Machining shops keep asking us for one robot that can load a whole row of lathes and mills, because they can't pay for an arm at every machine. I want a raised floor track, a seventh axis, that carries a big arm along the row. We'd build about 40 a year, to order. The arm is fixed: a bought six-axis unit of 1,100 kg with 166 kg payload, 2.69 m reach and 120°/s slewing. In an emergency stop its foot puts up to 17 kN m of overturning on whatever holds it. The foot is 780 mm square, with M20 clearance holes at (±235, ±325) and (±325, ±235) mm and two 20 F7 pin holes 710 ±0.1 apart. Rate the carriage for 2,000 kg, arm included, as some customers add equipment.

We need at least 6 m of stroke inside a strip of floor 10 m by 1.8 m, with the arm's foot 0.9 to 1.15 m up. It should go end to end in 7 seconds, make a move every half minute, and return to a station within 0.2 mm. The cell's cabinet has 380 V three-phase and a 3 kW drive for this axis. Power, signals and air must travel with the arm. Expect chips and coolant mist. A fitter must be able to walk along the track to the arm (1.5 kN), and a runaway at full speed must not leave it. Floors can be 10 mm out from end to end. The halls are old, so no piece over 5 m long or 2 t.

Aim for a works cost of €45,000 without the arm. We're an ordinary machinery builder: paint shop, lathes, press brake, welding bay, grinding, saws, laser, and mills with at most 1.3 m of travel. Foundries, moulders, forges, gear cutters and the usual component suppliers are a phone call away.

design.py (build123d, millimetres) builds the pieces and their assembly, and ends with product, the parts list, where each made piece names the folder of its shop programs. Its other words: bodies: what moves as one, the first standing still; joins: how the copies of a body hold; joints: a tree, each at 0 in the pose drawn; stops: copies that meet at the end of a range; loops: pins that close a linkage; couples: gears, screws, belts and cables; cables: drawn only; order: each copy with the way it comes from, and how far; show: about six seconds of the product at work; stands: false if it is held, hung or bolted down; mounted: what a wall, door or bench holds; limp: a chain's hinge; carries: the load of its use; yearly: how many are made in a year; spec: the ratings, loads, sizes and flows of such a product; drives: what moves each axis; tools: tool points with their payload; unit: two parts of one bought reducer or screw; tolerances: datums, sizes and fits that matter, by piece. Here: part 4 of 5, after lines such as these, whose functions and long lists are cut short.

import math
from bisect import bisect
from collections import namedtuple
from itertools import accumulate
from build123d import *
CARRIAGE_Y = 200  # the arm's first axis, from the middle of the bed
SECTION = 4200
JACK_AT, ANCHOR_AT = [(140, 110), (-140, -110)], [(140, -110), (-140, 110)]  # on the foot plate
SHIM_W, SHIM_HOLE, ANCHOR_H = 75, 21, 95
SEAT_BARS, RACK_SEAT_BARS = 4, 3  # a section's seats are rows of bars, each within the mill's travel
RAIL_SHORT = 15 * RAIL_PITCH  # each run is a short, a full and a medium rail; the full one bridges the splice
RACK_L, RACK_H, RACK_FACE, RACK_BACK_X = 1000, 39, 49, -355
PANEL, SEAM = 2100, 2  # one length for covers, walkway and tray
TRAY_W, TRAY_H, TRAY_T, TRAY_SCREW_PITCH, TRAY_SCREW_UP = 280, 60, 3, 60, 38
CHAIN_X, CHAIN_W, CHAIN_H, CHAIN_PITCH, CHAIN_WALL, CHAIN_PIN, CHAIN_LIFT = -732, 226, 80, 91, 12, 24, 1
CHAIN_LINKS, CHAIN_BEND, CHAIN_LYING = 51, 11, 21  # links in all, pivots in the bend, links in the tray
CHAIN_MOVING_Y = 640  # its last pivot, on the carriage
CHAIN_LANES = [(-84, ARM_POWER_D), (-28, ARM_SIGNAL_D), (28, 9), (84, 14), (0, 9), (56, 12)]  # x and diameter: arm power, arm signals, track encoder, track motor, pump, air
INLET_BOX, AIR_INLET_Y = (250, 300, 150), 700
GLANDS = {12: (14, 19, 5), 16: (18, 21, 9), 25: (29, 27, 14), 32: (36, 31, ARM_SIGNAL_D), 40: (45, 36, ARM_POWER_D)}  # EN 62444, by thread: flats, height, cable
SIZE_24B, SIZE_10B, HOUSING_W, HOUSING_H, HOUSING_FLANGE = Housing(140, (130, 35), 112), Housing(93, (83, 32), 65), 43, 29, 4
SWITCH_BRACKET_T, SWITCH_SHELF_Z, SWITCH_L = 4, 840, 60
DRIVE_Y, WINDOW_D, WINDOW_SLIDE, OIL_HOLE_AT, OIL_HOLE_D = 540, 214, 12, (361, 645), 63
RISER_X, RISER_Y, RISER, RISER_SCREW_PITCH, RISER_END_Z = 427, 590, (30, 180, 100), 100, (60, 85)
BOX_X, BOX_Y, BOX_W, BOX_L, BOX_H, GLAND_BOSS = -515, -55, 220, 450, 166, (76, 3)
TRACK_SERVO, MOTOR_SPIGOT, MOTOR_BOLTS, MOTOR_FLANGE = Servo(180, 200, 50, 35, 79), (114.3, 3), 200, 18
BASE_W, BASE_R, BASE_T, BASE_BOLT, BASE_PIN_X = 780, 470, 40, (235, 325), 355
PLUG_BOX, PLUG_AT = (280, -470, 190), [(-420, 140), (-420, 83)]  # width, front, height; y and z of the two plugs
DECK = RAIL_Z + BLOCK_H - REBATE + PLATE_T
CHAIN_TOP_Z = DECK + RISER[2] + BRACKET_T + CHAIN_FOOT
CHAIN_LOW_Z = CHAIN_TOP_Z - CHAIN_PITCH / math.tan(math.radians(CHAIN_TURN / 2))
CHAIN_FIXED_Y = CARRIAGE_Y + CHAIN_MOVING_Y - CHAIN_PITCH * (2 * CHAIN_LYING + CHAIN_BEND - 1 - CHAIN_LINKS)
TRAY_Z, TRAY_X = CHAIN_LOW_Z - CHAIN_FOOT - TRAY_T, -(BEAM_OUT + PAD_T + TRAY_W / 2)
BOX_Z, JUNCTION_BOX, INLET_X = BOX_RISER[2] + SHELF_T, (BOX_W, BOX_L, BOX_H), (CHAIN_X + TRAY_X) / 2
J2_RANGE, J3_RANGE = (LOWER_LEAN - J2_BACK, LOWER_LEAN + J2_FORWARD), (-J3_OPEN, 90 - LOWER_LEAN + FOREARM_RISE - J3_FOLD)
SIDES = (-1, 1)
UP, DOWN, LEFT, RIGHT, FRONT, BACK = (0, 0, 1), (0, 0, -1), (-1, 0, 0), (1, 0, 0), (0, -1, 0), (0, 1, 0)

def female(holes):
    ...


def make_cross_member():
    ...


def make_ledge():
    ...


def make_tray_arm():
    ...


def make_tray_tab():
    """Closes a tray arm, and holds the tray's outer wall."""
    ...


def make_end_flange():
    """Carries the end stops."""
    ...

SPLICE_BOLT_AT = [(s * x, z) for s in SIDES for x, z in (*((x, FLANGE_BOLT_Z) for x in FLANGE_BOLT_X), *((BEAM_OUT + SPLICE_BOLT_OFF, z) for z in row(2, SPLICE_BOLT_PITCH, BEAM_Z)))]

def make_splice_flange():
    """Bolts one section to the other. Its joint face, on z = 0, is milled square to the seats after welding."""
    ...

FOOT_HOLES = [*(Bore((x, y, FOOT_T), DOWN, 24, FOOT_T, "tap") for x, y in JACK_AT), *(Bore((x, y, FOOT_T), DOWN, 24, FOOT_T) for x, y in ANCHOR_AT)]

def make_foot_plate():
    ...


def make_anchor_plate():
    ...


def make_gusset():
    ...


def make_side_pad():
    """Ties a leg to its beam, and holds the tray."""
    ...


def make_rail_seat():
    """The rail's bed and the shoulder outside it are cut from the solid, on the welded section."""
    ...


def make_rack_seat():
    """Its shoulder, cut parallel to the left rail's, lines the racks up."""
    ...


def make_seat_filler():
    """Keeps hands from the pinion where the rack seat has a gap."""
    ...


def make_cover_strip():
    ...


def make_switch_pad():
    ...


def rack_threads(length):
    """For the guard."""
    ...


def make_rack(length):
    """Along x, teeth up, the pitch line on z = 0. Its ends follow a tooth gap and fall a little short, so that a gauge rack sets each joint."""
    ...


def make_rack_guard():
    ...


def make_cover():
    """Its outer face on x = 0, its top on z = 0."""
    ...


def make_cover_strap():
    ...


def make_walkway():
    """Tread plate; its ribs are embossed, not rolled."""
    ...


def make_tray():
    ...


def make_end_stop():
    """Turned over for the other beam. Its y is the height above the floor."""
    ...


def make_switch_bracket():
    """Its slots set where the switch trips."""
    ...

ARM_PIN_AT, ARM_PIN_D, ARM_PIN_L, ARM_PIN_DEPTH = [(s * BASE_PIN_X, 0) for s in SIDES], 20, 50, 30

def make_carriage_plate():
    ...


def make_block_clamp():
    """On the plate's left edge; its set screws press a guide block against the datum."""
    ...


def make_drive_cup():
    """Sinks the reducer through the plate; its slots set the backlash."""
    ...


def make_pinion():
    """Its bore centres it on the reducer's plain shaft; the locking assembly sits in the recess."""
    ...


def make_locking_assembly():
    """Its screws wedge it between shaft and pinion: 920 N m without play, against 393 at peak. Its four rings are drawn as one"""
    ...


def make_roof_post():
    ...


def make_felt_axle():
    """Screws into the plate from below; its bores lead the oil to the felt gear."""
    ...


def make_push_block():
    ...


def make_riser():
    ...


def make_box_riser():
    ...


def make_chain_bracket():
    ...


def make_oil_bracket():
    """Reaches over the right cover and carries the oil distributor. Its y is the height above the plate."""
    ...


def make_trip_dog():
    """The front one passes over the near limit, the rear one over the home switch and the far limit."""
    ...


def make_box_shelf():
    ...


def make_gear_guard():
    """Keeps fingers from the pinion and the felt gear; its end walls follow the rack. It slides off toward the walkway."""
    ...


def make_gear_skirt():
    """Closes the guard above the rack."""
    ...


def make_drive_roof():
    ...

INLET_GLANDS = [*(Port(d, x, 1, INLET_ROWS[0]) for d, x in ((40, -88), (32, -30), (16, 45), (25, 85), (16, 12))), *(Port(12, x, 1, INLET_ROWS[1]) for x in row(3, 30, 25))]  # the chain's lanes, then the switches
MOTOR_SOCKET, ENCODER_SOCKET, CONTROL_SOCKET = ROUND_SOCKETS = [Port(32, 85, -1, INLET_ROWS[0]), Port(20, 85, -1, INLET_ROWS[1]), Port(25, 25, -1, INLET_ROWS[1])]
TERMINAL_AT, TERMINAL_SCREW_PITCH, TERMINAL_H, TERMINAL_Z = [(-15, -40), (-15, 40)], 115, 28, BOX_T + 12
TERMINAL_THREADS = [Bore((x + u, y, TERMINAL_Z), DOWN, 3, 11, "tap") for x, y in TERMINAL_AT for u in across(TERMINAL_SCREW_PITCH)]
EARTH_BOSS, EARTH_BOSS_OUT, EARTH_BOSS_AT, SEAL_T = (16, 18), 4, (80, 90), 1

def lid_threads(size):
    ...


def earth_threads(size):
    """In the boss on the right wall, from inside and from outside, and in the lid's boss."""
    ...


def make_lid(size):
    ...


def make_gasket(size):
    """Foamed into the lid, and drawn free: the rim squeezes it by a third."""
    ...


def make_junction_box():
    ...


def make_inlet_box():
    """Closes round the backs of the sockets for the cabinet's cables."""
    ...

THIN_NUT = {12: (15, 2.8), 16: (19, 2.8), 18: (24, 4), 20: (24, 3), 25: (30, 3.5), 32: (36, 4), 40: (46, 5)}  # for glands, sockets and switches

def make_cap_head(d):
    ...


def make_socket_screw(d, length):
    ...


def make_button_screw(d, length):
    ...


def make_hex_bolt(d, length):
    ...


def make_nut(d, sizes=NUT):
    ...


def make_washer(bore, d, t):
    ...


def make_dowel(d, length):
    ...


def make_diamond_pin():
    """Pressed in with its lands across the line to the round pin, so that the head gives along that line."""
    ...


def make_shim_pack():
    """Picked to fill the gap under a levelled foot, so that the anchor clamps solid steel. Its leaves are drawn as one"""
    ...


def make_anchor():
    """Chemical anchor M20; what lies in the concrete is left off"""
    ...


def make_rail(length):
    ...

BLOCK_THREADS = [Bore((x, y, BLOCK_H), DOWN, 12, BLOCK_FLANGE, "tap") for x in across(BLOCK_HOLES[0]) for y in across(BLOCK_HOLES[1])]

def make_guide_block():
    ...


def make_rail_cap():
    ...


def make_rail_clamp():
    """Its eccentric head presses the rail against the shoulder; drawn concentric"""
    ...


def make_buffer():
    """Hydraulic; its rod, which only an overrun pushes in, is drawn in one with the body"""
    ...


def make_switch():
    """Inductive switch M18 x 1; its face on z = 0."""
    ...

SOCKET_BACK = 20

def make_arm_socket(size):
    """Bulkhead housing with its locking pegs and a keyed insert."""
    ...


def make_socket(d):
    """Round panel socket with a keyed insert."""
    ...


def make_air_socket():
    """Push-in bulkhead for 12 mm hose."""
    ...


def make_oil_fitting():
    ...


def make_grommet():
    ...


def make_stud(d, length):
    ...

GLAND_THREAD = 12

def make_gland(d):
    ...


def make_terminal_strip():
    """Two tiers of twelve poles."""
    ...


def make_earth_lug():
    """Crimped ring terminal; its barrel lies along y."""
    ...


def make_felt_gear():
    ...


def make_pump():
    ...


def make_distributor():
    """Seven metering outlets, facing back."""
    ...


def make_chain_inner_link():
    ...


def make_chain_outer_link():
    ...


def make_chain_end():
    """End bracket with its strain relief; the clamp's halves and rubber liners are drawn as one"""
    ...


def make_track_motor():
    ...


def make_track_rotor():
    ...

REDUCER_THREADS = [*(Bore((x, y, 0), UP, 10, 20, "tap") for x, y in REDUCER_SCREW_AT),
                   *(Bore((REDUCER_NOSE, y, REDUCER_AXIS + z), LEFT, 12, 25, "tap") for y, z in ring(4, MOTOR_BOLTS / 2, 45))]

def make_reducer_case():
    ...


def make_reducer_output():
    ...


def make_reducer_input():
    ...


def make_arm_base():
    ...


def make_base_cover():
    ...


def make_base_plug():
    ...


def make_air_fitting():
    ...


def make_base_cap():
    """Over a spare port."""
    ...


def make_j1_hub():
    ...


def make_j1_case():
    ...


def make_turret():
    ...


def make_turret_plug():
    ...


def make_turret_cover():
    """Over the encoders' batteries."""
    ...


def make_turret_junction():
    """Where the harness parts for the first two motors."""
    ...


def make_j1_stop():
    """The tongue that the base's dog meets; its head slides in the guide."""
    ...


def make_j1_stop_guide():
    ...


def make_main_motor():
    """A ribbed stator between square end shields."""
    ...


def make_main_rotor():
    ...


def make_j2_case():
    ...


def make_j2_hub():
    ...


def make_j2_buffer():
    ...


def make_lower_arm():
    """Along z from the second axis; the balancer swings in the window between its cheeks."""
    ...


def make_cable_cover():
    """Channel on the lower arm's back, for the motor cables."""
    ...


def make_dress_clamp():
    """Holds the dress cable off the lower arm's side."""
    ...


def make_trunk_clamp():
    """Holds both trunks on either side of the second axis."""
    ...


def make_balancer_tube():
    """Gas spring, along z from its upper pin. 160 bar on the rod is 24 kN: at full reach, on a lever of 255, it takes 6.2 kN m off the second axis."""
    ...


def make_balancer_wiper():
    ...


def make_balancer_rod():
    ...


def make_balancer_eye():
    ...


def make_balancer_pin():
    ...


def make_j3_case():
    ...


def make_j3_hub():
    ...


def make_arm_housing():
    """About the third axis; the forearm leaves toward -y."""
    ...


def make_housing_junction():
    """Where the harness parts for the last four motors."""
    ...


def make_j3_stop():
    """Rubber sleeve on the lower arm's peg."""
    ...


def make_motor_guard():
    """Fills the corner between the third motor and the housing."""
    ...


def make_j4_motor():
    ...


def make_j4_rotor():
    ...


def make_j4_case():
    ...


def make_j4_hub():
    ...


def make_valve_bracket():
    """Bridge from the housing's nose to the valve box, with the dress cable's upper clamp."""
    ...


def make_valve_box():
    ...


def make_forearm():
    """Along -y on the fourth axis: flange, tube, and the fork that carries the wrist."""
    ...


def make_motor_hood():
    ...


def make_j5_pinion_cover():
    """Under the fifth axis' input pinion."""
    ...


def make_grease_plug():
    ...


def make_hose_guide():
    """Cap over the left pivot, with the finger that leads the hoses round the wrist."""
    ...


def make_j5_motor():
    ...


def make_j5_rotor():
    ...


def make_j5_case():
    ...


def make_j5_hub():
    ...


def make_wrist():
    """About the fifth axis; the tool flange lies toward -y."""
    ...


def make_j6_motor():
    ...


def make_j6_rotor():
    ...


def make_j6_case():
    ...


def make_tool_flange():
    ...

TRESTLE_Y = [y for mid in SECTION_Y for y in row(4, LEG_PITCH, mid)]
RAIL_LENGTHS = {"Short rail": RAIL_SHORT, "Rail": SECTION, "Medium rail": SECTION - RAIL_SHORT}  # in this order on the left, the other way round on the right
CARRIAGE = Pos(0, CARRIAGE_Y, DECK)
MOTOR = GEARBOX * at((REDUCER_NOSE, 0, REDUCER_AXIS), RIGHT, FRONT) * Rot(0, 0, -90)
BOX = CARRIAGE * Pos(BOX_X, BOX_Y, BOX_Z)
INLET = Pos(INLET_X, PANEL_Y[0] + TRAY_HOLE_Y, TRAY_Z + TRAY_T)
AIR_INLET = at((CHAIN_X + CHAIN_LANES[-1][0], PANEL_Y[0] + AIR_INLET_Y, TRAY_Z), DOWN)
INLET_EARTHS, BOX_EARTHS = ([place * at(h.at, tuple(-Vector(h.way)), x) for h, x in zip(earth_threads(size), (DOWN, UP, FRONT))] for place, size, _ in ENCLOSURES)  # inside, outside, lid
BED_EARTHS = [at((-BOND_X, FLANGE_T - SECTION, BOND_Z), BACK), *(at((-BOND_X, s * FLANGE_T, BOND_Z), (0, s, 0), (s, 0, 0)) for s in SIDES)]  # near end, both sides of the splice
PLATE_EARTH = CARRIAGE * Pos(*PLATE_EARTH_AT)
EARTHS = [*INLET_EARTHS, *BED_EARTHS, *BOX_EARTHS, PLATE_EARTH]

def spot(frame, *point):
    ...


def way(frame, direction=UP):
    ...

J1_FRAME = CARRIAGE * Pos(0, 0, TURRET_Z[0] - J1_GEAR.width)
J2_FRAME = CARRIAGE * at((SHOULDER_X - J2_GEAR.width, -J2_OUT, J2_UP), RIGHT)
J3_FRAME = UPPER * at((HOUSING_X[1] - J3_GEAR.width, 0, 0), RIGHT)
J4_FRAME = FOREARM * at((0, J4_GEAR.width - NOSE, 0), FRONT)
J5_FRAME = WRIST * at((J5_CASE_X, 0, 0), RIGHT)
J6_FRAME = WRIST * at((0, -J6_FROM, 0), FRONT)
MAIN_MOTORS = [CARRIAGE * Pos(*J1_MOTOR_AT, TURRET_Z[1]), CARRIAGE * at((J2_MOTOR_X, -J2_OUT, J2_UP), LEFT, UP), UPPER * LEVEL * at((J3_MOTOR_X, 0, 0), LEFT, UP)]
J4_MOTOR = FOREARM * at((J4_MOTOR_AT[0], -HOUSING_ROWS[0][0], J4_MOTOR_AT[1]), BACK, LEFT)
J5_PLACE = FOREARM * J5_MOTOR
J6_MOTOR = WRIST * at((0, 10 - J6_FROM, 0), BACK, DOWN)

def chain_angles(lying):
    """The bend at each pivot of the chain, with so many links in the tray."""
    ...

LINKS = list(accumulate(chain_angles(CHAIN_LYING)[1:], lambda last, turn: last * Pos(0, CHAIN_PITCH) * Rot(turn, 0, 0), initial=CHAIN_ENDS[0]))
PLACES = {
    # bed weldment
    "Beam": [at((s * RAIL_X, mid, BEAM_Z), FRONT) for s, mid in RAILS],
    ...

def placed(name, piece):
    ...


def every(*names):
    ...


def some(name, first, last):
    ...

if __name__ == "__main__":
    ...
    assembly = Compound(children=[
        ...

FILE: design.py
        *placed("Cross member", make_cross_member()),  # Cross member
        *placed("Ledge", make_ledge()),  # Ledge
        *placed("End flange", make_end_flange()),  # End flange
        *placed("Splice flange", make_splice_flange()),  # Splice flange
        *placed("Foot plate", make_foot_plate()),  # Foot plate
        *placed("Gusset", make_gusset()),  # Gusset
        *placed("Side pad", make_side_pad()),  # Side pad
        *placed("Tray arm", make_tray_arm()),  # Tray arm
        *placed("Tray tab", make_tray_tab()),  # Tray tab
        *placed("Rail seat", make_rail_seat()),  # Rail seat
        *placed("Rack seat", make_rack_seat()),  # Rack seat
        *placed("Seat filler", make_seat_filler()),  # Seat filler
        *placed("Cover strip", make_cover_strip()),  # Cover strip
        *placed("Switch pad", make_switch_pad()),  # Switch pad
        *placed("Anchor plate", make_anchor_plate()),  # Anchor plate
        *placed("Jack screw", make_hex_bolt(24, 70)),  # Jack screw
        *placed("Jack nut", make_nut(24)),  # Jack nut
        *placed("Shim pack", make_shim_pack()),  # Shim pack
        *placed("Anchor", make_anchor()),  # Anchor
        *placed("Anchor washer", make_washer(21, 37, 3)),  # Anchor washer
        *placed("Anchor nut", make_nut(20)),  # Anchor nut
        *placed("Splice pin", make_dowel(16, 40)),  # Splice pin
        *placed("Flange bolt", make_hex_bolt(20, 65)),  # Flange bolt
        *placed("Flange nut", make_nut(20)),  # Flange nut
        *placed("Rail", make_rail(SECTION)),  # Rail
        *placed("Short rail", make_rail(RAIL_SHORT)),  # Short rail

        *placed("Medium rail", make_rail(SECTION - RAIL_SHORT)),  # Medium rail
        *placed("Rail screw", make_socket_screw(12, 35)),  # Rail screw
        *placed("Rail cap", make_rail_cap()),  # Rail cap
        *placed("Rail clamp", make_rail_clamp()),  # Rail clamp
        *placed("Rack", make_rack(RACK_L)),  # Rack
        *placed("Half rack", make_rack(RACK_L // 2)),  # Half rack
        *placed("Rack screw", make_socket_screw(12, 55)),  # Rack screw
        *placed("Rack guard", make_rack_guard()),  # Rack guard
        *placed("Guard screw", make_button_screw(5, 10)),  # Guard screw
        *placed("Cover", make_cover()),  # Cover
        *placed("Cover screw", make_button_screw(6, 12)),  # Cover screw
        *placed("Cover strap", make_cover_strap()),  # Cover strap
        *placed("Strap screw", make_button_screw(6, 10)),  # Strap screw
        *placed("Walkway", make_walkway()),  # Walkway
        *placed("Walkway screw", make_button_screw(6, 12)),  # Walkway screw
        *placed("Tray", make_tray()),  # Tray
        *placed("Tray screw", make_button_screw(8, 16)),  # Tray screw
        *placed("End stop", make_end_stop()),  # End stop
        *placed("Stop bolt", make_hex_bolt(20, 60)),  # Stop bolt
        *placed("Lower stop bolt", make_hex_bolt(20, 80)),  # Lower stop bolt
        *placed("Buffer", make_buffer()),  # Buffer
        *placed("Buffer screw", make_socket_screw(8, 40)),  # Buffer screw
        *placed("Switch bracket", make_switch_bracket()),  # Switch bracket
        *placed("Switch screw", make_socket_screw(6, 12)),  # Switch screw
        *placed("Switch", make_switch()),  # Switch
        *placed("Switch nut", make_nut(18, THIN_NUT)),  # Switch nut
        *placed("Inlet box", make_inlet_box()),  # Inlet box
        *placed("Inlet lid", make_lid(INLET_BOX)),  # Inlet lid
        *placed("Inlet gasket", make_gasket(INLET_BOX)),  # Inlet gasket
        *placed("Arm power socket", make_arm_socket(SIZE_24B)),  # Arm power socket
        *placed("Arm signal socket", make_arm_socket(SIZE_10B)),  # Arm signal socket
        *placed("Socket screw", make_socket_screw(4, 12)),  # Socket screw
        *placed("Socket nut", make_nut(4)),  # Socket nut
        *placed("Power socket", make_socket(MOTOR_SOCKET.d)),  # Power socket
        *placed("Encoder socket", make_socket(ENCODER_SOCKET.d)),  # Encoder socket
        *placed("Signal socket", make_socket(CONTROL_SOCKET.d)),  # Signal socket
        *placed("Air socket", make_air_socket()),  # Air socket
        *placed("Air socket nut", make_nut(16, THIN_NUT)),  # Air socket nut
        *placed("M12 gland", make_gland(12)),  # M12 gland
        *placed("M16 gland", make_gland(16)),  # M16 gland
        *placed("M25 gland", make_gland(25)),  # M25 gland
        *placed("M32 gland", make_gland(32)),  # M32 gland
        *placed("M40 gland", make_gland(40)),  # M40 gland
        *placed("M12 locknut", make_nut(12, THIN_NUT)),  # M12 locknut
        *placed("M16 locknut", make_nut(16, THIN_NUT)),  # M16 locknut
        *placed("M20 locknut", make_nut(20, THIN_NUT)),  # M20 locknut
        *placed("M25 locknut", make_nut(25, THIN_NUT)),  # M25 locknut
        *placed("M32 locknut", make_nut(32, THIN_NUT)),  # M32 locknut
        *placed("M40 locknut", make_nut(40, THIN_NUT)),  # M40 locknut
        *placed("Sealing washer", make_washer(8.7, 14, SEAL_T)),  # Sealing washer
        *placed("Earth lug", make_earth_lug()),  # Earth lug
        *placed("Earth screw", make_socket_screw(6, 10)),  # Earth screw
        *placed("Chain inner link", make_chain_inner_link()),  # Chain inner link
        *placed("Chain outer link", make_chain_outer_link()),  # Chain outer link
        *placed("Chain end", make_chain_end()),  # Chain end
        *placed("Floor screw", make_socket_screw(8, 16)),  # Floor screw
        *placed("Floor nut", make_nut(8)),  # Floor nut
        *placed("Guide block", make_guide_block()),  # Guide block
        *placed("Carriage plate", make_carriage_plate()),  # Carriage plate
        *placed("Block screw", make_socket_screw(12, 40)),  # Block screw
        *placed("Block clamp", make_block_clamp()),  # Block clamp
        *placed("Clamp screw", make_button_screw(8, 25)),  # Clamp screw
        *placed("Clamp set screw", make_stud(8, 16)),  # Clamp set screw
        *placed("Drive cup", make_drive_cup()),  # Drive cup
        *placed("Cup washer", make_washer(13, 24, 2.5)),  # Cup washer
        *placed("Cup screw", make_socket_screw(12, 45)),  # Cup screw
        *placed("Reducer case", make_reducer_case()),  # Reducer case
        *placed("Reducer output", make_reducer_output()),  # Reducer output
        *placed("Reducer input", make_reducer_input()),  # Reducer input
        *placed("Reducer screw", make_socket_screw(10, 30)),  # Reducer screw
        *placed("Pinion", make_pinion()),  # Pinion
        *placed("Locking assembly", make_locking_assembly()),  # Locking assembly
        *placed("Track motor", make_track_motor()),  # Track motor
        *placed("Track rotor", make_track_rotor()),  # Track rotor
        *placed("Motor screw", make_socket_screw(12, 40)),  # Motor screw
        *placed("Push block", make_push_block()),  # Push block
        *placed("Push block screw", make_socket_screw(8, 45)),  # Push block screw
        *placed("Push screw", make_hex_bolt(10, 60)),  # Push screw
        *placed("Push nut", make_nut(10)),  # Push nut
        *placed("Post stud", make_stud(8, 30)),  # Post stud
        *placed("Roof post", make_roof_post()),  # Roof post
        *placed("Drive roof", make_drive_roof()),  # Drive roof
        *placed("Roof screw", make_button_screw(8, 16)),  # Roof screw
        *placed("Gear guard", make_gear_guard()),  # Gear guard
        *placed("Gear skirt", make_gear_skirt()),  # Gear skirt
        *placed("Gear guard screw", make_socket_screw(6, 12)),  # Gear guard screw
        *placed("Grommet", make_grommet()),  # Grommet
        *placed("Oil fitting", make_oil_fitting()),  # Oil fitting
        *placed("Felt axle", make_felt_axle()),  # Felt axle
        *placed("Felt gear", make_felt_gear()),  # Felt gear
        *placed("Axle washer", make_washer(8.4, 24, 2)),  # Axle washer
        *placed("Axle screw", make_socket_screw(8, 12)),  # Axle screw
        *placed("Pump", make_pump()),  # Pump
        *placed("Riser", make_riser()),  # Riser
        *placed("Riser screw", make_socket_screw(12, 130)),  # Riser screw
        *placed("Chain bracket", make_chain_bracket()),  # Chain bracket
        *placed("Oil bracket", make_oil_bracket()),  # Oil bracket
        *placed("Oil bracket screw", make_button_screw(8, 25)),  # Oil bracket screw
        *placed("Distributor", make_distributor()),  # Distributor
        *placed("Distributor screw", make_socket_screw(6, 30)),  # Distributor screw
        *placed("Trip dog", make_trip_dog()),  # Trip dog
        *placed("Box riser", make_box_riser()),  # Box riser
        *placed("Box shelf", make_box_shelf()),  # Box shelf
        *placed("Junction box", make_junction_box()),  # Junction box
        *placed("Box screw", make_socket_screw(8, 70)),  # Box screw
        *placed("Shelf screw", make_socket_screw(8, 12)),  # Shelf screw
        *placed("Terminal strip", make_terminal_strip()),  # Terminal strip
        *placed("Terminal screw", make_socket_screw(3, 16)),  # Terminal screw
        *placed("Box lid", make_lid(JUNCTION_BOX)),  # Box lid
        *placed("Box gasket", make_gasket(JUNCTION_BOX)),  # Box gasket
        *placed("Lid screw", make_button_screw(5, 10)),  # Lid screw
        *placed("Arm pin", make_dowel(ARM_PIN_D, ARM_PIN_L)),  # Arm pin
        *placed("Diamond pin", make_diamond_pin()),  # Diamond pin
        *placed("Arm washer", make_washer(21, 37, 3)),  # Arm washer
        *placed("Arm screw", make_socket_screw(20, 75)),  # Arm screw
        *placed("Arm base", make_arm_base()),  # Arm base
        *placed("Base cover", make_base_cover()),  # Base cover
        *placed("Base cover screw", make_cap_head(6)),  # Base cover screw
        *placed("Base screw", make_cap_head(10)),  # Base screw
        *placed("Base plug", make_base_plug()),  # Base plug
        *placed("Air fitting", make_air_fitting()),  # Air fitting
        *placed("Base cap", make_base_cap()),  # Base cap
        *placed("J1 hub", make_j1_hub()),  # J1 hub
        *placed("J1 case", make_j1_case()),  # J1 case
        *placed("Turret", make_turret()),  # Turret
        *placed("Turret plug", make_turret_plug()),  # Turret plug
        *placed("Turret cover", make_turret_cover()),  # Turret cover
        *placed("Turret junction", make_turret_junction()),  # Turret junction
        *placed("Turret screw", make_cap_head(10)),  # Turret screw
        *placed("Transport screw", make_cap_head(20)),  # Transport screw
        *placed("J1 stop", make_j1_stop()),  # J1 stop
        *placed("J1 stop guide", make_j1_stop_guide()),  # J1 stop guide
        *placed("Main motor", make_main_motor()),  # Main motor
        *placed("Main rotor", make_main_rotor()),  # Main rotor
        *placed("J2 case", make_j2_case()),  # J2 case
        *placed("J2 hub", make_j2_hub()),  # J2 hub
        *placed("Lower arm", make_lower_arm()),  # Lower arm
        *placed("Cable cover", make_cable_cover()),  # Cable cover
        *placed("Dress clamp", make_dress_clamp()),  # Dress clamp
        *placed("Trunk clamp", make_trunk_clamp()),  # Trunk clamp
        *placed("J2 buffer", make_j2_buffer()),  # J2 buffer
        *placed("Balancer tube", make_balancer_tube()),  # Balancer tube
        *placed("Balancer wiper", make_balancer_wiper()),  # Balancer wiper
        *placed("Balancer rod", make_balancer_rod()),  # Balancer rod
        *placed("Balancer eye", make_balancer_eye()),  # Balancer eye
        *placed("Balancer pin", make_balancer_pin()),  # Balancer pin
        *placed("J3 hub", make_j3_hub()),  # J3 hub
        *placed("J3 case", make_j3_case()),  # J3 case
        *placed("Arm housing", make_arm_housing()),  # Arm housing
        *placed("J3 stop", make_j3_stop()),  # J3 stop
        *placed("Housing screw", make_cap_head(10)),  # Housing screw
        *placed("Motor guard", make_motor_guard()),  # Motor guard
        *placed("Housing junction", make_housing_junction()),  # Housing junction
        *placed("Valve bracket", make_valve_bracket()),  # Valve bracket
        *placed("Valve box", make_valve_box()),  # Valve box
        *placed("J4 motor", make_j4_motor()),  # J4 motor
        *placed("J4 rotor", make_j4_rotor()),  # J4 rotor
        *placed("J4 case", make_j4_case()),  # J4 case
        *placed("J4 hub", make_j4_hub()),  # J4 hub
        *placed("Forearm", make_forearm()),  # Forearm
        *placed("Forearm screw", make_cap_head(8)),  # Forearm screw
        *placed("Motor hood", make_motor_hood()),  # Motor hood
        *placed("J5 pinion cover", make_j5_pinion_cover()),  # J5 pinion cover
        *placed("Grease plug", make_grease_plug()),  # Grease plug
        *placed("Hose guide", make_hose_guide()),  # Hose guide
        *placed("J5 motor", make_j5_motor()),  # J5 motor
        *placed("J5 rotor", make_j5_rotor()),  # J5 rotor
        *placed("J5 case", make_j5_case()),  # J5 case
        *placed("J5 hub", make_j5_hub()),  # J5 hub
        *placed("Wrist", make_wrist()),  # Wrist
        *placed("J6 motor", make_j6_motor()),  # J6 motor
        *placed("J6 rotor", make_j6_rotor()),  # J6 rotor
        *placed("J6 case", make_j6_case()),  # J6 case
        *placed("Tool flange", make_tool_flange()),  # Tool flange
    ])


CREAM, YELLOW, GREY, BLACK = "#e6e3cf paint", "#e2ac2a paint", "#bdb8b0 paint", "#18181b paint"
S235, DC01, C45 = "mild steel S235", "steel DC01", "steel C45"
GUIDE = "profile rail and carriage 45, long flanged, 94 kN, in matched lengths"
RACK_SET = "helical rack and pinion set, module 5, 24 teeth, hardened and ground, quality 6"
INLET_UNIT, BOX_UNIT = ("welded steel enclosure {} x {} x {}, IP66, with lid and gasket".format(*size) for size in (INLET_BOX, JUNCTION_BOX))
GEARBOX_UNIT = "right-angle planetary reducer, frame 142, 10 to 1, 450 N m, 4 arcmin"
SERVO_UNIT = "AC servo motor 3 kW 380 V, 14.3 N m at 2000 rpm, 24 V brake, absolute encoder, frame 180"
CHAIN_UNIT = "closed energy chain 56 x 200, pitch 91, radius 320, 51 links, with end brackets and strain relief"
ARM_UNIT = "six-axis industrial robot, 166 kg payload, 1100 kg, with braked servos, cycloidal reducers and gas balancer"


def made(name, material, finish, **words):
    return {name: {"folder": name.lower().replace(" ", "_"), "material": material, "finish": finish, **words}}


def standard(name, size, finish="blackened steel"):
    return {name: {"bought": size, "finish": finish}}


def unit(name, sold_as, material, finish, grams, threads=None, **words):
    return {name: {"bought": sold_as, "material": material, "finish": finish, "grams": grams, **({"threads": threads} if threads else {}), **words}}


def arm_part(name, material, finish, kg):
    return unit(name, ARM_UNIT, material, finish, round(1000 * kg))


def thread(male, d, pitch, z0, z1):
    return [{"male": male, "d": d, "pitch": pitch, "from": [0, 0, z0], "to": [0, 0, z1]}]


GLAND_NAMES, LOCKNUTS = [f"M{d} gland" for d in GLANDS], {f"M{d} locknut": d for d in (*GLANDS, ENCODER_SOCKET.d)}
WELDED = ["Beam", "Leg", "Cross member", "Ledge", "End flange", "Splice flange", "Gusset", "Side pad", "Tray arm", "Tray tab", "Rack seat", "Seat filler", "Cover strip", "Switch pad"]
PIECES = [
    *(made(name, S235, CREAM) for name in WELDED), made("Foot plate", S235, CREAM, threads=female(h for h in FOOT_HOLES if h.kind == "tap")),
    made("Rail seat", S235, "#666628 oiled steel"),
    made("Anchor plate", S235, BLACK), made("End stop", S235, CREAM), made("Cover strap", S235, CREAM),
    *(made(name, DC01, CREAM) for name in ("Rack guard", "Cover", "Tray")), made("Walkway", S235, "#e9eadf paint"),
    made("Switch bracket", S235, "zinc steel"),
    *(made(name, S235, YELLOW) for name in ("Carriage plate", "Riser", "Box riser", "Chain bracket", "Oil bracket", "Trip dog")),
    *(made(name, C45, "blackened steel") for name in ("Drive cup", "Block clamp", "Felt axle", "Push block", "Roof post")),
    made("Box shelf", S235, GREY), *(made(name, DC01, GREY) for name in ("Drive roof", "Gear guard", "Gear skirt")),
    standard("Jack screw", "ISO4017 M24x70", "zinc steel"), standard("Jack nut", "ISO4032 M24", "zinc steel"),
    standard("Splice pin", "ISO2338 16x40", "steel"), standard("Arm pin", "ISO2338 20x50", "steel"), unit("Diamond pin", "diamond dowel pin 20 x 50, shank m6, head e7, hardened and ground", "steel", "ground steel", 100),
    unit("Shim pack", "pack of square shim washers 75 x 75 for M20, leaves 0.05 to 5", "steel", "blackened steel", 590),
    standard("Flange bolt", "ISO4017 M20x65"), standard("Flange nut", "ISO4032 M20"), standard("Stop bolt", "ISO4017 M20x60"), standard("Lower stop bolt", "ISO4017 M20x80"),
    standard("Rail screw", "ISO4762 M12x35"), standard("Rack screw", "ISO4762 M12x55"), standard("Block screw", "ISO4762 M12x40"),
    standard("Clamp screw", "ISO7380 M8x25"), standard("Clamp set screw", "ISO4026 M8x16"), standard("Buffer screw", "ISO4762 M8x40"), standard("Strap screw", "ISO7380 M6x10", "zinc steel"),
    standard("Guard screw", "ISO7380 M5x10", CREAM), standard("Cover screw", "ISO7380 M6x12", CREAM), standard("Walkway screw", "ISO7380 M6x12", CREAM),
    unit("Tray screw", "button head screw M8 x 16, toothed under the head to cut through paint", "steel", "zinc steel", 9, thread(True, 8, 1.25, 0, -16)), standard("Switch screw", "ISO4762 M6x12"),
    standard("Floor screw", "ISO4762 M8x16"), standard("Floor nut", "ISO4032 M8", "zinc steel"),
    standard("Cup washer", "ISO7089 M12", "zinc steel"), standard("Cup screw", "ISO4762 M12x45"), standard("Reducer screw", "ISO4762 M10x30"),
    standard("Motor screw", "ISO4762 M12x40"), standard("Push block screw", "ISO4762 M8x45"),
    standard("Push screw", "ISO4017 M10x60"), standard("Push nut", "ISO4032 M10"), standard("Roof screw", "ISO7380 M8x16"),
    standard("Post stud", "ISO4026 M8x30"), standard("Gear guard screw", "ISO4762 M6x12"), standard("Socket screw", "ISO4762 M4x12", "zinc steel"), standard("Socket nut", "ISO4032 M4", "zinc steel"),
    unit("Grommet", "flanged rubber sleeve 63 x 55", "rubber", "black rubber", 40), unit("Oil fitting", "push-in fitting M5 for 4 mm tube", "brass", "nickel", 5, thread(True, 5, 0.8, 0, -5)),
    unit("Air socket", "push-in bulkhead fitting M16 x 1.5 for 12 mm hose, 10 bar", "brass", "nickel", 55, thread(True, 16, 1.5, 0, -20)),
    unit("Axle washer", "wide washer 8.4 x 24 x 2, ISO 7093", "steel", "zinc steel", 6), standard("Axle screw", "ISO4762 M8x12"), standard("Riser screw", "ISO4762 M12x130"),
    standard("Oil bracket screw", "ISO7380 M8x25", YELLOW), standard("Distributor screw", "ISO4762 M6x30"), standard("Box screw", "ISO4762 M8x70"),
    standard("Shelf screw", "ISO4762 M8x12"), standard("Terminal screw", "ISO4762 M3x16"), standard("Lid screw", "ISO7380 M5x10", "zinc steel"),
    standard("Earth screw", "ISO4762 M6x10", "zinc steel"), unit("Earth lug", "crimp ring terminal for earth wire, 6 mm2, M6", "copper", "copper", 3),
    unit("Sealing washer", "bonded sealing washer M8, 8.7 x 14 x 1", "steel", "zinc steel", 1),
    standard("Arm washer", "ISO7089 M20"), standard("Arm screw", "ISO4762 M20x75"),
    unit("Anchor", "chemical anchor stud M20", "steel", "zinc steel", 235, thread(True, 20, 2.5, 0, -ANCHOR_H)), standard("Anchor washer", "ISO7089 M20", "zinc steel"), standard("Anchor nut", "ISO4032 M20", "zinc steel"),
    *(unit(name, GUIDE, "bearing steel", "#3b3c36 steel", round(10.4 * length)) for name, length in RAIL_LENGTHS.items()),
    unit("Guide block", GUIDE, "bearing steel", "#3c3d3a steel", 3700, female(BLOCK_THREADS)),
    unit("Rail cap", "rail hole cap C12, 20 mm", "acetal (POM)", "#2f8a62 plastic", 2),
    unit("Rail clamp", "eccentric clamping screw M8, head 18", "steel", "blackened steel", 18, thread(True, 8, 1.25, 0, -14)),
    unit("Buffer", "hydraulic safety shock absorber with square flange, stroke 74, 3.5 kJ", "steel", "blackened steel", 2300),
    unit("Switch", "inductive safety switch M18 x 1, 8 mm, 24 V, with M12 plug", "brass", "nickel", 70, thread(True, 18, 1, 0, -SWITCH_L)),
    unit("Switch nut", "thin nut M18 x 1", "brass", "nickel", 7, thread(False, 18, 1, 0, THIN_NUT[18][1])),
    unit("Inlet box", INLET_UNIT, "steel", GREY, 3600, female(lid_threads(INLET_BOX) + earth_threads(INLET_BOX)[:2])),
    unit("Inlet lid", INLET_UNIT, "steel", GREY, 1500, female(earth_threads(INLET_BOX)[2:])), unit("Inlet gasket", INLET_UNIT, "foam", "black rubber", 10),
    unit("Junction box", BOX_UNIT, "steel", GREY, 5300, female(lid_threads(JUNCTION_BOX) + earth_threads(JUNCTION_BOX)[:2] + TERMINAL_THREADS)),
    unit("Box lid", BOX_UNIT, "steel", GREY, 1950, female(earth_threads(JUNCTION_BOX)[2:])), unit("Box gasket", BOX_UNIT, "foam", "black rubber", 12),
    unit("Arm power socket", "heavy-duty panel socket, size 24B, IP65, 690 V: 9 x 40 A, 9 x 16 A, 12 x 10 A and earth", "aluminium", "#8b8f92 paint", 420),
    unit("Arm signal socket", "screened heavy-duty panel socket, size 10B, IP65, 42 contacts, 50 V 10 A", "aluminium", "#8b8f92 paint", 240),
    *(unit(name, f"keyed round panel socket M{port.d} x 1.5, IP67, {rating}", "zinc", "nickel", grams, thread(True, port.d, 1.5, 0, -SOCKET_BACK)) for name, port, rating, grams in (
        ("Power socket", MOTOR_SOCKET, "6 contacts, 630 V 40 A", 110), ("Encoder socket", ENCODER_SOCKET, "9 contacts, screened, 60 V 3 A", 45), ("Signal socket", CONTROL_SOCKET, "19 contacts, 60 V 7 A", 70))),
    *(unit(f"M{d} gland", f"sealing cable gland M{d} x 1.5, IP68, with strain relief, for {cable} mm cable", "PA6", "black plastic", d * d // 25, thread(True, d, 1.5, 0, -GLAND_THREAD)) for d, (_, _, cable) in GLANDS.items()),
    *(unit(name, f"gland locknut M{d} x 1.5, toothed for earthing", "brass", "nickel", d * d // 70, thread(False, d, 1.5, 0, THIN_NUT[d][1])) for name, d in (*LOCKNUTS.items(), ("Air socket nut", 16))),
    unit("Terminal strip", "two-tier terminal strip, finger-safe, 24 poles, 6 mm2, 450 V, 41 A", "PA6", "white plastic", 120),
    *(unit(name, CHAIN_UNIT, "PA6-GF30", "#141418 plastic", 520) for name in ("Chain inner link", "Chain outer link", "Chain end")),
    unit("Reducer case", GEARBOX_UNIT, "steel", "#4a4d52 paint", 19000, female(REDUCER_THREADS)),
    unit("Reducer output", GEARBOX_UNIT, "steel", "ground steel", 5800),
    unit("Reducer input", GEARBOX_UNIT, "steel", "ground steel", 1700),
    *(unit(name, RACK_SET, C45, "blackened steel", round(12.4 * length), female(rack_threads(length))) for name, length in (("Rack", RACK_L), ("Half rack", RACK_L // 2))),
    unit("Pinion", RACK_SET, "case-hardening steel 16MnCr5", "blackened steel", 4300),
    unit("Locking assembly", "keyless shaft clamp, locking assembly 40 x 65, 920 N m", "steel", "ground steel", 340),
    unit("Track motor", SERVO_UNIT, "steel", BLACK, 17000), unit("Track rotor", SERVO_UNIT, "steel", "ground steel", 6000),
    unit("Felt gear", "felt lubrication gear, module 5, 17 teeth, helical", "felt", "#d9c98a felt", 110),
    unit("Pump", "electric oil pump 24 V 30 W, 0.6 l, with level switch", "aluminium", "#c9cbc8 plastic", 1900),
    unit("Distributor", "oil distributor with 7 metering outlets", "brass", "brass", 600),
    arm_part("Arm base", "ductile iron", CREAM, 175), arm_part("Base cover", "steel", CREAM, 1.3), arm_part("Base plug", "zinc", BLACK, 0.5), arm_part("Air fitting", "zinc", BLACK, 0.1), arm_part("Base cap", "zinc", BLACK, 0.1),
    arm_part("J1 hub", "steel", "steel", 62), arm_part("J1 case", "steel", "#2a2a2c steel", 42),
    arm_part("Turret", "ductile iron", CREAM, 247), arm_part("Turret plug", "rubber", "black rubber", 0.1), arm_part("Turret cover", "aluminium", BLACK, 1), arm_part("Turret junction", "PA6", BLACK, 1), arm_part("J1 stop", "steel", BLACK, 1.6),
    arm_part("Main motor", "steel", BLACK, 19), arm_part("Main rotor", "steel", "ground steel", 7),
    arm_part("J2 case", "steel", "steel", 35), arm_part("J2 hub", "steel", "#2a2a2c steel", 58),
    arm_part("Lower arm", "ductile iron", CREAM, 173), arm_part("Cable cover", "steel", "#cfccc4 paint", 3), arm_part("Dress clamp", "PA6", "black plastic", 0.1),
    arm_part("Balancer tube", "steel", "#2a2a2c paint", 12), arm_part("Balancer wiper", "acetal (POM)", "white plastic", 0.2), arm_part("Balancer rod", "steel", "chrome", 5.3),
    arm_part("Balancer eye", "steel", BLACK, 8.8), arm_part("Balancer pin", "steel", "steel", 1.7),
    arm_part("J3 hub", "steel", "#2a2a2c steel", 20), arm_part("J3 case", "steel", "steel", 12),
    arm_part("Arm housing", "aluminium", CREAM, 58), arm_part("Housing junction", "PA6", BLACK, 1.4), arm_part("J3 stop", "rubber", "black rubber", 0.1), arm_part("Valve bracket", "aluminium", BLACK, 5), arm_part("Valve box", "aluminium", "#ecece6 paint", 3),
    arm_part("J4 motor", "steel", BLACK, 7), arm_part("J4 rotor", "steel", "ground steel", 3.5), arm_part("J4 case", "steel", "steel", 11), arm_part("J4 hub", "steel", "#2a2a2c steel", 16),
    arm_part("Forearm", "aluminium", CREAM, 42), arm_part("Motor hood", "aluminium", BLACK, 1.6), arm_part("Hose guide", "aluminium", BLACK, 1.5),
    arm_part("J5 pinion cover", "aluminium", BLACK, 0.2), arm_part("Grease plug", "steel", BLACK, 0.1),
    arm_part("J5 motor", "steel", BLACK, 4.5), arm_part("J5 rotor", "steel", "ground steel", 2), arm_part("J5 case", "steel", "steel", 4.4), arm_part("J5 hub", "steel", "steel", 7),
    arm_part("Wrist", "aluminium", CREAM, 13), arm_part("J6 motor", "steel", BLACK, 3.3), arm_part("J6 rotor", "steel", "ground steel", 1.3),
    arm_part("J6 case", "steel", "#222226 steel", 8), arm_part("Tool flange", "steel", "#222226 steel", 15),
    arm_part("J1 stop guide", "steel", BLACK, 1.8), arm_part("J2 buffer", "rubber", "black rubber", 0.03), arm_part("Trunk clamp", "PA6", "black plastic", 0.04), arm_part("Motor guard", "PA6", BLACK, 0.4),
    *(arm_part(name, "steel", "blackened steel", 0.013) for name in ("Base screw", "Turret screw", "Housing screw")), arm_part("Forearm screw", "steel", "blackened steel", 0.007),
    arm_part("Base cover screw", "steel", "blackened steel", 0.003), arm_part("Transport screw", "steel", "blackened steel", 0.09),
]

ARM_BODIES = {
    "turret": [*every("Turret", "J1 case", "Turret plug", "Turret cover", "Turret junction", "Turret screw", "Transport screw", "J1 stop guide", "J2 case"), "Main motor-1", "Main motor-2", "Balancer pin-1", "Trunk clamp-1"],
    "J1 tongue": ["J1 stop-1"],
    "lower arm": [*every("Lower arm", "J2 hub", "J3 hub", "Cable cover", "Dress clamp", "J2 buffer", "J3 stop"), "Balancer pin-2", "Trunk clamp-2"],
    "balancer tube": every("Balancer tube", "Balancer wiper"),
    "balancer rod": every("Balancer rod", "Balancer eye"),
    "arm housing": [*every("Arm housing", "J3 case", "Housing junction", "Housing screw", "Motor guard", "Valve bracket", "Valve box", "J4 motor", "J4 case"), "Main motor-3"],
    "forearm": every("Forearm", "Forearm screw", "J4 hub", "Motor hood", "Hose guide", "J5 pinion cover", "Grease plug", "J5 motor", "J5 case"),
    "wrist": every("Wrist", "J5 hub", "J6 motor", "J6 case"),
    "tool flange": ["Tool flange-1"],
    **{f"J{k} rotor": [copy] for k, copy in enumerate(every("Main rotor", "J4 rotor", "J5 rotor", "J6 rotor"), 1)},
}
LINK_COPIES = [f"Chain {'outer' if k % 2 else 'inner'} link-{k // 2 + 1}" for k in range(CHAIN_LINKS)]
ARM_FIXED = every("Arm base", "Base cover", "Base cover screw", "Base screw", "Base plug", "Air fitting", "Base cap", "J1 hub")


def fitted(box, *names):
    """Those copies that belong to one of the two enclosures."""
    return [copy for name in names for copy, place in zip(every(name), PLACES[name]) if (place.position - box.position).length < BOX_L]


BODIES = {
    "bed": ["Beam-1"],
    "carriage": [*every("Carriage plate", "Guide block", "Block screw", "Block clamp", "Clamp screw", "Clamp set screw",
                        "Drive cup", "Cup washer", "Cup screw", "Reducer case", "Reducer screw", "Track motor", "Motor screw", "Push block", "Push block screw",
                        "Push screw", "Push nut", "Post stud", "Roof post", "Drive roof", "Roof screw", "Gear guard", "Gear skirt", "Gear guard screw", "Grommet", "Oil fitting",
                        "Felt axle", "Axle washer", "Axle screw", "Pump", "Riser", "Riser screw", "Chain bracket", "Oil bracket",
                        "Oil bracket screw", "Distributor", "Distributor screw", "Trip dog", "Box riser", "Box shelf", "Junction box", "Box screw", "Shelf screw", "Terminal strip", "Terminal screw",
                        "Box lid", "Box gasket", "Arm pin", "Diamond pin", "Arm washer", "Arm screw"),
                 *fitted(BOX, *GLAND_NAMES, *LOCKNUTS, "Sealing washer", "Lid screw", "Earth lug", "Earth screw"), *some("Floor screw", 5, 12), "Chain end-2", *ARM_FIXED],
    "pinion": every("Pinion", "Reducer output", "Locking assembly"),
    "track rotor": every("Track rotor", "Reducer input"),
    "felt gear": ["Felt gear-1"],
    **ARM_BODIES,
    **{f"link {k + 1}": [copy] for k, copy in enumerate(LINK_COPIES)},
}


def section_welds(n):
    """MAG fillet welds of one bed section; n is 0 or 1. It is then stress-relieved at 600 C and straightened to 2 mm, before its seats are cut."""
    pairs = []
    for k in (2 * n + 1, 2 * n + 2):
        pairs += [(f"{piece}-{k}", f"{flange}-{n + 1}") for piece in ("Beam", "Ledge") for flange in ("End flange", "Splice flange")]
        pairs += [(piece, f"Beam-{k}") for piece in (*some("Rail seat", SEAT_BARS * (k - 1) + 1, SEAT_BARS * k), f"Cover strip-{k}")]
    for t in range(4 * n + 1, 4 * n + 5):
        for k, beam in ((2 * t - 1, 2 * n + 1), (2 * t, 2 * n + 2)):
            pairs += [(f"Leg-{k}", other) for other in (f"Beam-{beam}", f"Foot plate-{k}", f"Gusset-{k}", f"Side pad-{k}", f"Cross member-{2 * t - 1}", f"Cross member-{2 * t}")]
            pairs += [(f"Gusset-{k}", f"Foot plate-{k}"), (f"Side pad-{k}", f"Beam-{beam}"), (f"Ledge-{beam}", f"Cross member-{2 * t}")]
        pairs += [(f"Tray arm-{t}", other) for other in (f"Side pad-{2 * t - 1}", f"Tray tab-{t}")]
    pairs += [(seat, f"Beam-{2 * n + 1}") for seat in some("Rack seat", RACK_SEAT_BARS * n + 1, RACK_SEAT_BARS * (n + 1))]
    fillers = len(PLACES["Seat filler"]) // 2
    pairs += [(filler, f"Beam-{2 * n + 1}") for filler in some("Seat filler", fillers * n + 1, fillers * (n + 1))]
    pairs += [(f"Switch pad-{k}", f"Beam-{2 * n + 2}") for k in ((1,), (2, 3))[n]]
    return [[a, b, "weld"] for a, b in pairs]


def put(copies, come=UP, travel=200):
    return {"put": copies if isinstance(copies, list) else [copies], "from": list(come), "travel": travel}


def section_steps(n):
    def of(name, start=0, step=1):
        half = len(PLACES[name]) // 2
        return every(name)[n * half:(n + 1) * half][start::step]
    return [{"put": of("Foot plate")}, put(of("Leg")), put(of("Gusset", 0, 2), LEFT), put(of("Gusset", 1, 2), RIGHT), put(of("Cross member"), BACK), put(of("Ledge")), put(of("Beam")),
            put(of("End flange"), (FRONT, BACK)[n]), put(of("Splice flange"), (BACK, FRONT)[n]), put(of("Side pad", 0, 2), LEFT), put(of("Side pad", 1, 2), RIGHT), put(of("Tray arm"), LEFT), put(of("Tray tab"), LEFT),
            put(of("Rail seat")), put(of("Cover strip")), put(of("Rack seat") + of("Seat filler"), RIGHT, 100), put((["Switch pad-1"], some("Switch pad", 2, 3))[n], LEFT, 100),
            put(of("Jack nut"), UP, 30), put(of("Jack screw"), UP, 100)]


def from_the_sides(name, drop):
    """Copies that come from the left, then those from the right; each ends by dropping into its place, unless drop is 0."""
    return [{"put": [c for c, p in zip(every(name), PLACES[name]) if p.position.X * s > 0], "path": [[0, 0, drop], [s * 900, 0, 0]][not drop:]} for s in SIDES]


def screwed_in(copies, travel):
    """One step for each direction that these copies face."""
    steps = {}
    for copy in copies:
        name, number = copy.rsplit("-", 1)
        steps.setdefault(tuple(v + 0 for v in way(PLACES[name][int(number) - 1])), []).append(copy)
    return [put(group, come, travel) for come, group in steps.items()]


def along_own_axis(name, first=1, last=None, travel=80):
    return screwed_in(every(name)[first - 1:last], travel)


def from_inside(box, *names):
    """Nuts that go down into an open enclosure, clear of its rim, and then out to its wall."""
    return [{"put": [copy], "path": [[60 * v for v in way(place)], [(box.position.X - place.position.X) / 2, 0, 0], [0, 0, 200]]}
            for name in names for copy, place in zip(every(name), PLACES[name]) if copy in fitted(box, name)]


def earthed(*places):
    return [step for name in ("Earth lug", "Earth screw") for step in screwed_in([f"{name}-{EARTHS.index(place) + 1}" for place in places], 20)]


def closed(box, lid, gasket, earth):
    return [{"group": lid.lower(), "steps": [{"put": every(lid, gasket)}, *earthed(earth)]}, put(f"@{lid.lower()}"), put(fitted(box, "Lid screw"), UP, 20)]


# The screws and studs of the carriage and its drive go in with medium thread locker.
ORDER = [
    {"put": every("Anchor plate")},
    {"group": "near section", "steps": section_steps(0)}, put("@near section", UP, 1000),
    {"group": "far section", "steps": section_steps(1)}, put("@far section", BACK, 60),
    # the sections are levelled and lined up by their seats, and bolted; the dowel holes are then reamed through both flanges
    *along_own_axis("Flange bolt"), *along_own_axis("Flange nut", 1, len(SPLICE_BOLT_AT), 40), put(every("Splice pin"), BACK, 60),
    *(put([copy for copy, place in zip(every("Shim pack"), PLACES["Shim pack"]) if round(place.position.Y - v) in TRESTLE_Y], (0, math.copysign(1, v), 0), 100) for _, v in ANCHOR_AT),
    *from_the_sides("Anchor", 110), *from_the_sides("Anchor washer", 60), *from_the_sides("Anchor nut", 60),
    put(every("Rail")), put(every("Short rail", "Medium rail")), put(every("Rail screw"), UP, 60), put(every("Rail clamp"), UP, 60), put(every("Rail cap"), UP, 20),
    # each rack is clamped to the shoulder and set to its neighbour with a gauge rack; four M12 screws hold 20 kN by friction, against 6.2 of thrust
    put(every("Rack", "Half rack"), RIGHT, 60), put(every("Rack screw"), UP, 80), put(every("Rack guard"), UP, 60), put(every("Guard screw"), UP, 20),
    *earthed(*BED_EARTHS), put("Walkway-2", FRONT, SECTION + 100), put("Walkway-3", BACK, SECTION + 100), put("Walkway-1", FRONT, PANEL + 100), put("Walkway-4", BACK, PANEL + 100),
    put(every("Walkway screw"), UP, 30),
    {"group": "switches", "steps": [{"put": every("Switch bracket")}, put(every("Switch"), UP, 90), put(some("Switch nut", 1, 3), DOWN, 50), put(some("Switch nut", 4, 6), UP, 50)]},
    put("@switches", LEFT, 60), *along_own_axis("Switch screw", travel=20),
    # the blocks run onto the rails one by one; the left ones are pressed against the plate's datum and tightened first
    put(every("Guide block"), FRONT, SECTION + CARRIAGE_Y + 800),
    {"group": "carriage", "steps": [
        {"put": ["Carriage plate-1"]}, put(every("Trip dog"), DOWN), *along_own_axis("Floor screw", 9, 12, 30), put(every("Arm pin", "Diamond pin"), UP, 60),
        put("Gear skirt-1", DOWN), put(some("Gear guard screw", 1, 2), DOWN, 20), put(every("Block clamp"), LEFT, 30), put(every("Clamp screw"), LEFT, 40)]},
    put("@carriage", UP, 300), put(every("Clamp set screw"), LEFT, 30), put(every("Block screw"), UP, 60),
    {"group": "drive", "steps": [
        {"put": every("Reducer case", "Reducer output", "Reducer input")}, put("Drive cup-1", DOWN), put(every("Reducer screw"), DOWN, 50),
        put("Pinion-1", DOWN, 120), put("Locking assembly-1", DOWN, 40)]},
    {"put": ["@drive"], "path": [[WINDOW_SLIDE, 0, 0], [0, 0, 250]]},
    put(every("Cup washer"), UP, 30), put(every("Cup screw"), UP, 60), put("Push block-1", UP, 35), put(every("Push block screw"), UP, 50),
    {"group": "push screw", "steps": [{"put": ["Push screw-1"]}, put("Push nut-1", LEFT, 60)]}, put("@push screw", RIGHT, 60),
    put(every("Track motor", "Track rotor"), RIGHT, 100), *along_own_axis("Motor screw", travel=50),
    put("Felt axle-1", DOWN, 30), {"put": ["Felt gear-1"], "from": list(DOWN), "travel": 60}, put("Axle washer-1", DOWN, 20), put("Axle screw-1", DOWN, 20),
    put("Oil fitting-1", RIGHT, 20), put("Gear guard-1", RIGHT, 260), put(some("Gear guard screw", 3, 4), DOWN, 20), put("Grommet-1", UP, 45),
    *(put(every("End stop")[k:k + 2], (0, e, 0), 100) for k, e in ((0, -1), (2, 1))), *along_own_axis("Lower stop bolt", travel=90), *along_own_axis("Flange nut", len(SPLICE_BOLT_AT) + 1, travel=40),
    *along_own_axis("Stop bolt"), put(some("Buffer", 1, 2), FRONT, 130), put(some("Buffer", 3, 4), BACK, 130), *along_own_axis("Buffer screw", travel=150),
    *from_the_sides("Cover", 0), *along_own_axis("Cover screw", travel=20),
    *({"put": straps, "path": [[0, 0, -20], [-s * 200, 0, 0], [0, 0, 400]]} for s, straps in zip(SIDES, (some("Cover strap", 1, 3), some("Cover strap", 4, 6)))), put(every("Strap screw"), UP, 20),
    put(every("Riser", "Box riser", "Pump")), put("Chain bracket-1"), put(every("Riser screw"), UP, 140), put(some("Floor screw", 7, 8), UP, 30),
    put("Oil bracket-1"), *along_own_axis("Oil bracket screw", travel=30), put("Distributor-1"), *along_own_axis("Distributor screw", travel=35),
    put(every("Post stud"), UP, 20), put(every("Roof post")), put("Drive roof-1"), put(every("Roof screw"), UP, 60),
    {"group": "box", "steps": [{"put": ["Junction box-1"]}, *screwed_in(fitted(BOX, *GLAND_NAMES), 30), *from_inside(BOX, *LOCKNUTS), *earthed(*BOX_EARTHS[:2]),
                               put(every("Terminal strip")), put(every("Terminal screw"))]},
    *earthed(PLATE_EARTH), put("Box shelf-1"), put("@box"), put(fitted(BOX, "Sealing washer")), put(every("Box screw", "Shelf screw")), *closed(BOX, "Box lid", "Box gasket", BOX_EARTHS[2]),
    {"put": every("Tray"), "path": [[0, 0, TRAY_H], [-350, 0, 0]]}, *along_own_axis("Tray screw", travel=30), put("Air socket-1", DOWN, 30), put("Air socket nut-1", UP, 30),

    {"group": "inlet", "steps": [{"put": ["Inlet box-1"]}, put(every("Arm power socket", "Arm signal socket", "Power socket", "Encoder socket", "Signal socket"), FRONT, 30),
                                 put(every("Socket screw"), FRONT, 50), *from_inside(INLET, "Socket nut"),
                                 *screwed_in(fitted(INLET, *GLAND_NAMES), 30), *from_inside(INLET, *LOCKNUTS), *earthed(*INLET_EARTHS[:2])]},
    put("@inlet"), put(fitted(INLET, "Sealing washer")), put(some("Floor screw", 1, 2)), put(some("Floor nut", 1, 2), DOWN, 30), *closed(INLET, "Inlet lid", "Inlet gasket", INLET_EARTHS[2]),
    {"put": LINK_COPIES + every("Chain end"), "path": [[0, 0, 2], [0, 300, 0], [0, 0, 800]]}, put(some("Floor screw", 3, 6), UP, 30), put(some("Floor nut", 3, 4), DOWN, 30),
    put([*ARM_FIXED, *(copy for copies in ARM_BODIES.values() for copy in copies)], UP, 400),
    *from_the_sides("Arm washer", 260), *from_the_sides("Arm screw", 260),
]

# name, link before, link after, frame, range from the pose, motor's link, motor's frame, stator, reducer's hub, ratio, motor's rated N m, degrees a second
# Motors: J1 to J3 5.5 kW at 1500 rpm, J4 2 kW at 2000, all to 4500 rpm; J5 2 kW and J6 1.5 kW at 3000, to 6000 rpm
# Rated torque holds up to rated speed, and rated power above it: the top speeds are for the light part of a move.
# Each spring brake holds 1.7 times its motor's rated torque: on J2 that is 14 kN m.
ARM_EFFICIENCY, ARM_PEAK = 0.75, 2.5
ARM_AXES = [
    ("J1", "carriage", "turret", J1_FRAME, (-180, 180), "turret", MAIN_MOTORS[0], "Main motor-1", "J1 hub-1", 165, 35, 120),
    ("J2", "turret", "lower arm", J2_FRAME, J2_RANGE, "turret", MAIN_MOTORS[1], "Main motor-2", "J2 hub-1", 243, 35, 110),
    ("J3", "lower arm", "arm housing", J3_FRAME, J3_RANGE, "arm housing", MAIN_MOTORS[2], "Main motor-3", "J3 hub-1", 201, 35, 115),
    ("J4", "arm housing", "forearm", J4_FRAME, (-210, 210), "arm housing", J4_MOTOR, "J4 motor-1", "J4 hub-1", 140, 9.5, 175),
    ("J5", "forearm", "wrist", J5_FRAME, (-125, 125), "forearm", J5_PLACE, "J5 motor-1", "J5 hub-1", 201, 6.4, 171),
    ("J6", "wrist", "tool flange", J6_FRAME, (-210, 210), "wrist", J6_MOTOR, "J6 motor-1", "Tool flange-1", 137, 4.8, 260),
]


def hinge(name, on, moves, frame, limits=None):
    return {"name": name, "type": "hinge", "on": on, "moves": moves, "at": spot(frame, 0, 0, 0), "axis": way(frame), **({"range": list(limits)} if limits else {})}


def travel(start, end, before, after):
    count, moves = abs(end - start), []
    for k in range(1, count + 1):
        step, share = start + k * (end - start) // count, (1 - math.cos(math.pi * k / count)) / 2
        chain = {f"pivot {n}": now - drawn for n, (now, drawn) in enumerate(zip(chain_angles(CHAIN_LYING + step), chain_angles(CHAIN_LYING))) if n != 1 and n < CHAIN_LINKS - 8}
        arm = {axis[0]: round(a + (b - a) * share, 2) for axis, a, b in zip(ARM_AXES, before, after)}
        moves.append({"move": {"track": 2 * CHAIN_PITCH * step, **arm, **chain}, "seconds": 0.22 if k in (1, count) else 0.14, "steady": True})
    return moves


def reach(pose):
    return {"move": {axis[0]: angle for axis, angle in zip(ARM_AXES, pose)}, "seconds": 0.5}


HOME, OVER_RIGHT, DOWN_RIGHT, OVER_LEFT, DOWN_LEFT = (0,) * 6, (90, 60, -10, 0, 60, 0), (90, 90, -10, 0, 35, 60), (-90, 60, -10, 60, 60, -90), (-90, 90, -10, 0, 35, -90)


def lay(body, frame, radius, *corners):
    """A cable's way over one body: straight from corner to corner, round each at the radius."""
    points = [Vector(spot(frame, *c)) for c in corners]
    ways = [(b - a).normalized() for a, b in zip(points, points[1:])]
    through = [(points[0], ways[0])]
    for corner, before, after in zip(points[1:], ways, ways[1:]):
        lead = radius * math.tan(math.radians(before.get_angle(after)) / 2)
        if lead > 0.1:
            through += [(corner - before * lead, before), (corner + after * lead, after)]
    return [[body, [round(v, 1) for v in p], [round(v, 4) for v in d]] for p, d in (*through, (points[-1], ways[-1]))]


def via(body, frame, point, heading):
    return [[body, spot(frame, *point), way(frame, tuple(Vector(heading).normalized()))]]


def cable(d, finish, *stretches):
    return {"d": d, "finish": finish, "through": [point for stretch in stretches for point in stretch]}


FLOOR, JACKET, POWER, FEEDBACK, NYLON = Location(), "black rubber", "#d9701e rubber", "#3f8f4a rubber", "#e8e2c8 plastic"
TRAY_FLOOR, CHAIN_UP, INLET_BACK, CONTACTS_Y = TRAY_Z + TRAY_T, CHAIN_TOP_Z - DECK, INLET_BOX[1] / 2, SOCKET_BACK - INLET_BOX[1] / 2
TERMINAL_TOP, EARTH, CONTROL = TERMINAL_Z + TERMINAL_H, "#a4b82a rubber", "#8b8f92 rubber"
AIR_LANE, HOSES = 18 - BASE_W / 2, (JACKET, "#f0f0ec plastic")


def plugs(motor):
    """Tips of a motor's power and encoder plugs, in its own frame."""
    return (0, 0.47 * motor.frame + 25, 0.86 * motor.length), (0, 0.3 * motor.frame + 20, motor.length + motor.encoder / 2)


def plug_in(frame, motor_place, motor, k):
    return spot(frame.inverse() * motor_place, *plugs(motor)[k])


def through_inlet(socket, gland):
    """Corners from a socket's back (x, z) to the gland that grips the cable."""
    x, z = socket
    return [spot(INLET, *corner) for corner in ((x, CONTACTS_Y, z), (x, CONTACTS_Y + 50, z), (gland.x, INLET_BACK - 60, gland.z))]


def by_chain(n, finish, socket, *onward):
    """From a socket along the tray, through lane n of the chain, and on over the carriage. The air hose starts in the tray's floor."""
    lane, d = CHAIN_LANES[n]
    x, floor, r = CHAIN_X + lane, TRAY_FLOOR + d / 2 + 0.5, 3.2 * d
    if socket:
        gland = INLET_GLANDS[n]
        start = lay("bed", FLOOR, 150, *through_inlet(socket, gland), spot(INLET, gland.x, INLET_BACK + 200, gland.z), (x, INLET.position.Y + 700, floor), (x, -PANEL, floor))
    else:
        y = AIR_INLET.position.Y
        start = lay("bed", FLOOR, r, (x, y, TRAY_Z + SOCKET_BACK), (x, y, floor + 70), (x, y + 250, floor), (x, -PANEL, floor))
    tray = lay("bed", FLOOR, 300, (x, 0, floor), (x, CHAIN_FIXED_Y - 500, floor), (x, CHAIN_FIXED_Y - 180, CHAIN_LOW_Z), (x, CHAIN_FIXED_Y, CHAIN_LOW_Z))
    turn = [point for k in range(1, CHAIN_LINKS, 2) for point in via(f"link {k + 1}", LINKS[k], (lane, CHAIN_PITCH / 2, 0), BACK)]
    return cable(d, finish, start, tray, turn, lay("carriage", CARRIAGE, r, (x, CHAIN_MOVING_Y, CHAIN_UP), *[(x if c[0] is None else c[0], *c[1:]) for c in onward]))


def in_box(*corners):
    """From the junction box's coordinates to the carriage's."""
    return [(BOX_X + x, BOX_Y + y, BOX_Z + z) for x, y, z in corners]


def into_box(gland, turn_y, *inside):
    return (None, turn_y + 110, CHAIN_UP), (BOX_X + gland.x, turn_y, BOX_Z + gland.z), *in_box(*inside)


def to_terminal(gland, strip, x):
    """The last corners of a cable from a gland down onto a terminal strip."""
    y = TERMINAL_AT[strip][1]
    return (gland.x, y + gland.wall * 100, gland.z), (x, y + gland.wall * 5, TERMINAL_TOP)


def to_plug(gland, k):
    y, z = PLUG_AT[k]
    return (BOX_X + gland.x, y, BOX_Z + gland.z), (-PLUG_BOX[0] / 2 - 95, y, z)


def to_track_motor(k, y):
    x, tip, z = plug_in(CARRIAGE, MOTOR, TRACK_SERVO, k)
    return (None, y + 70, CHAIN_UP), (-RISER_X, y, z), (x, y, z), (x, tip, z)
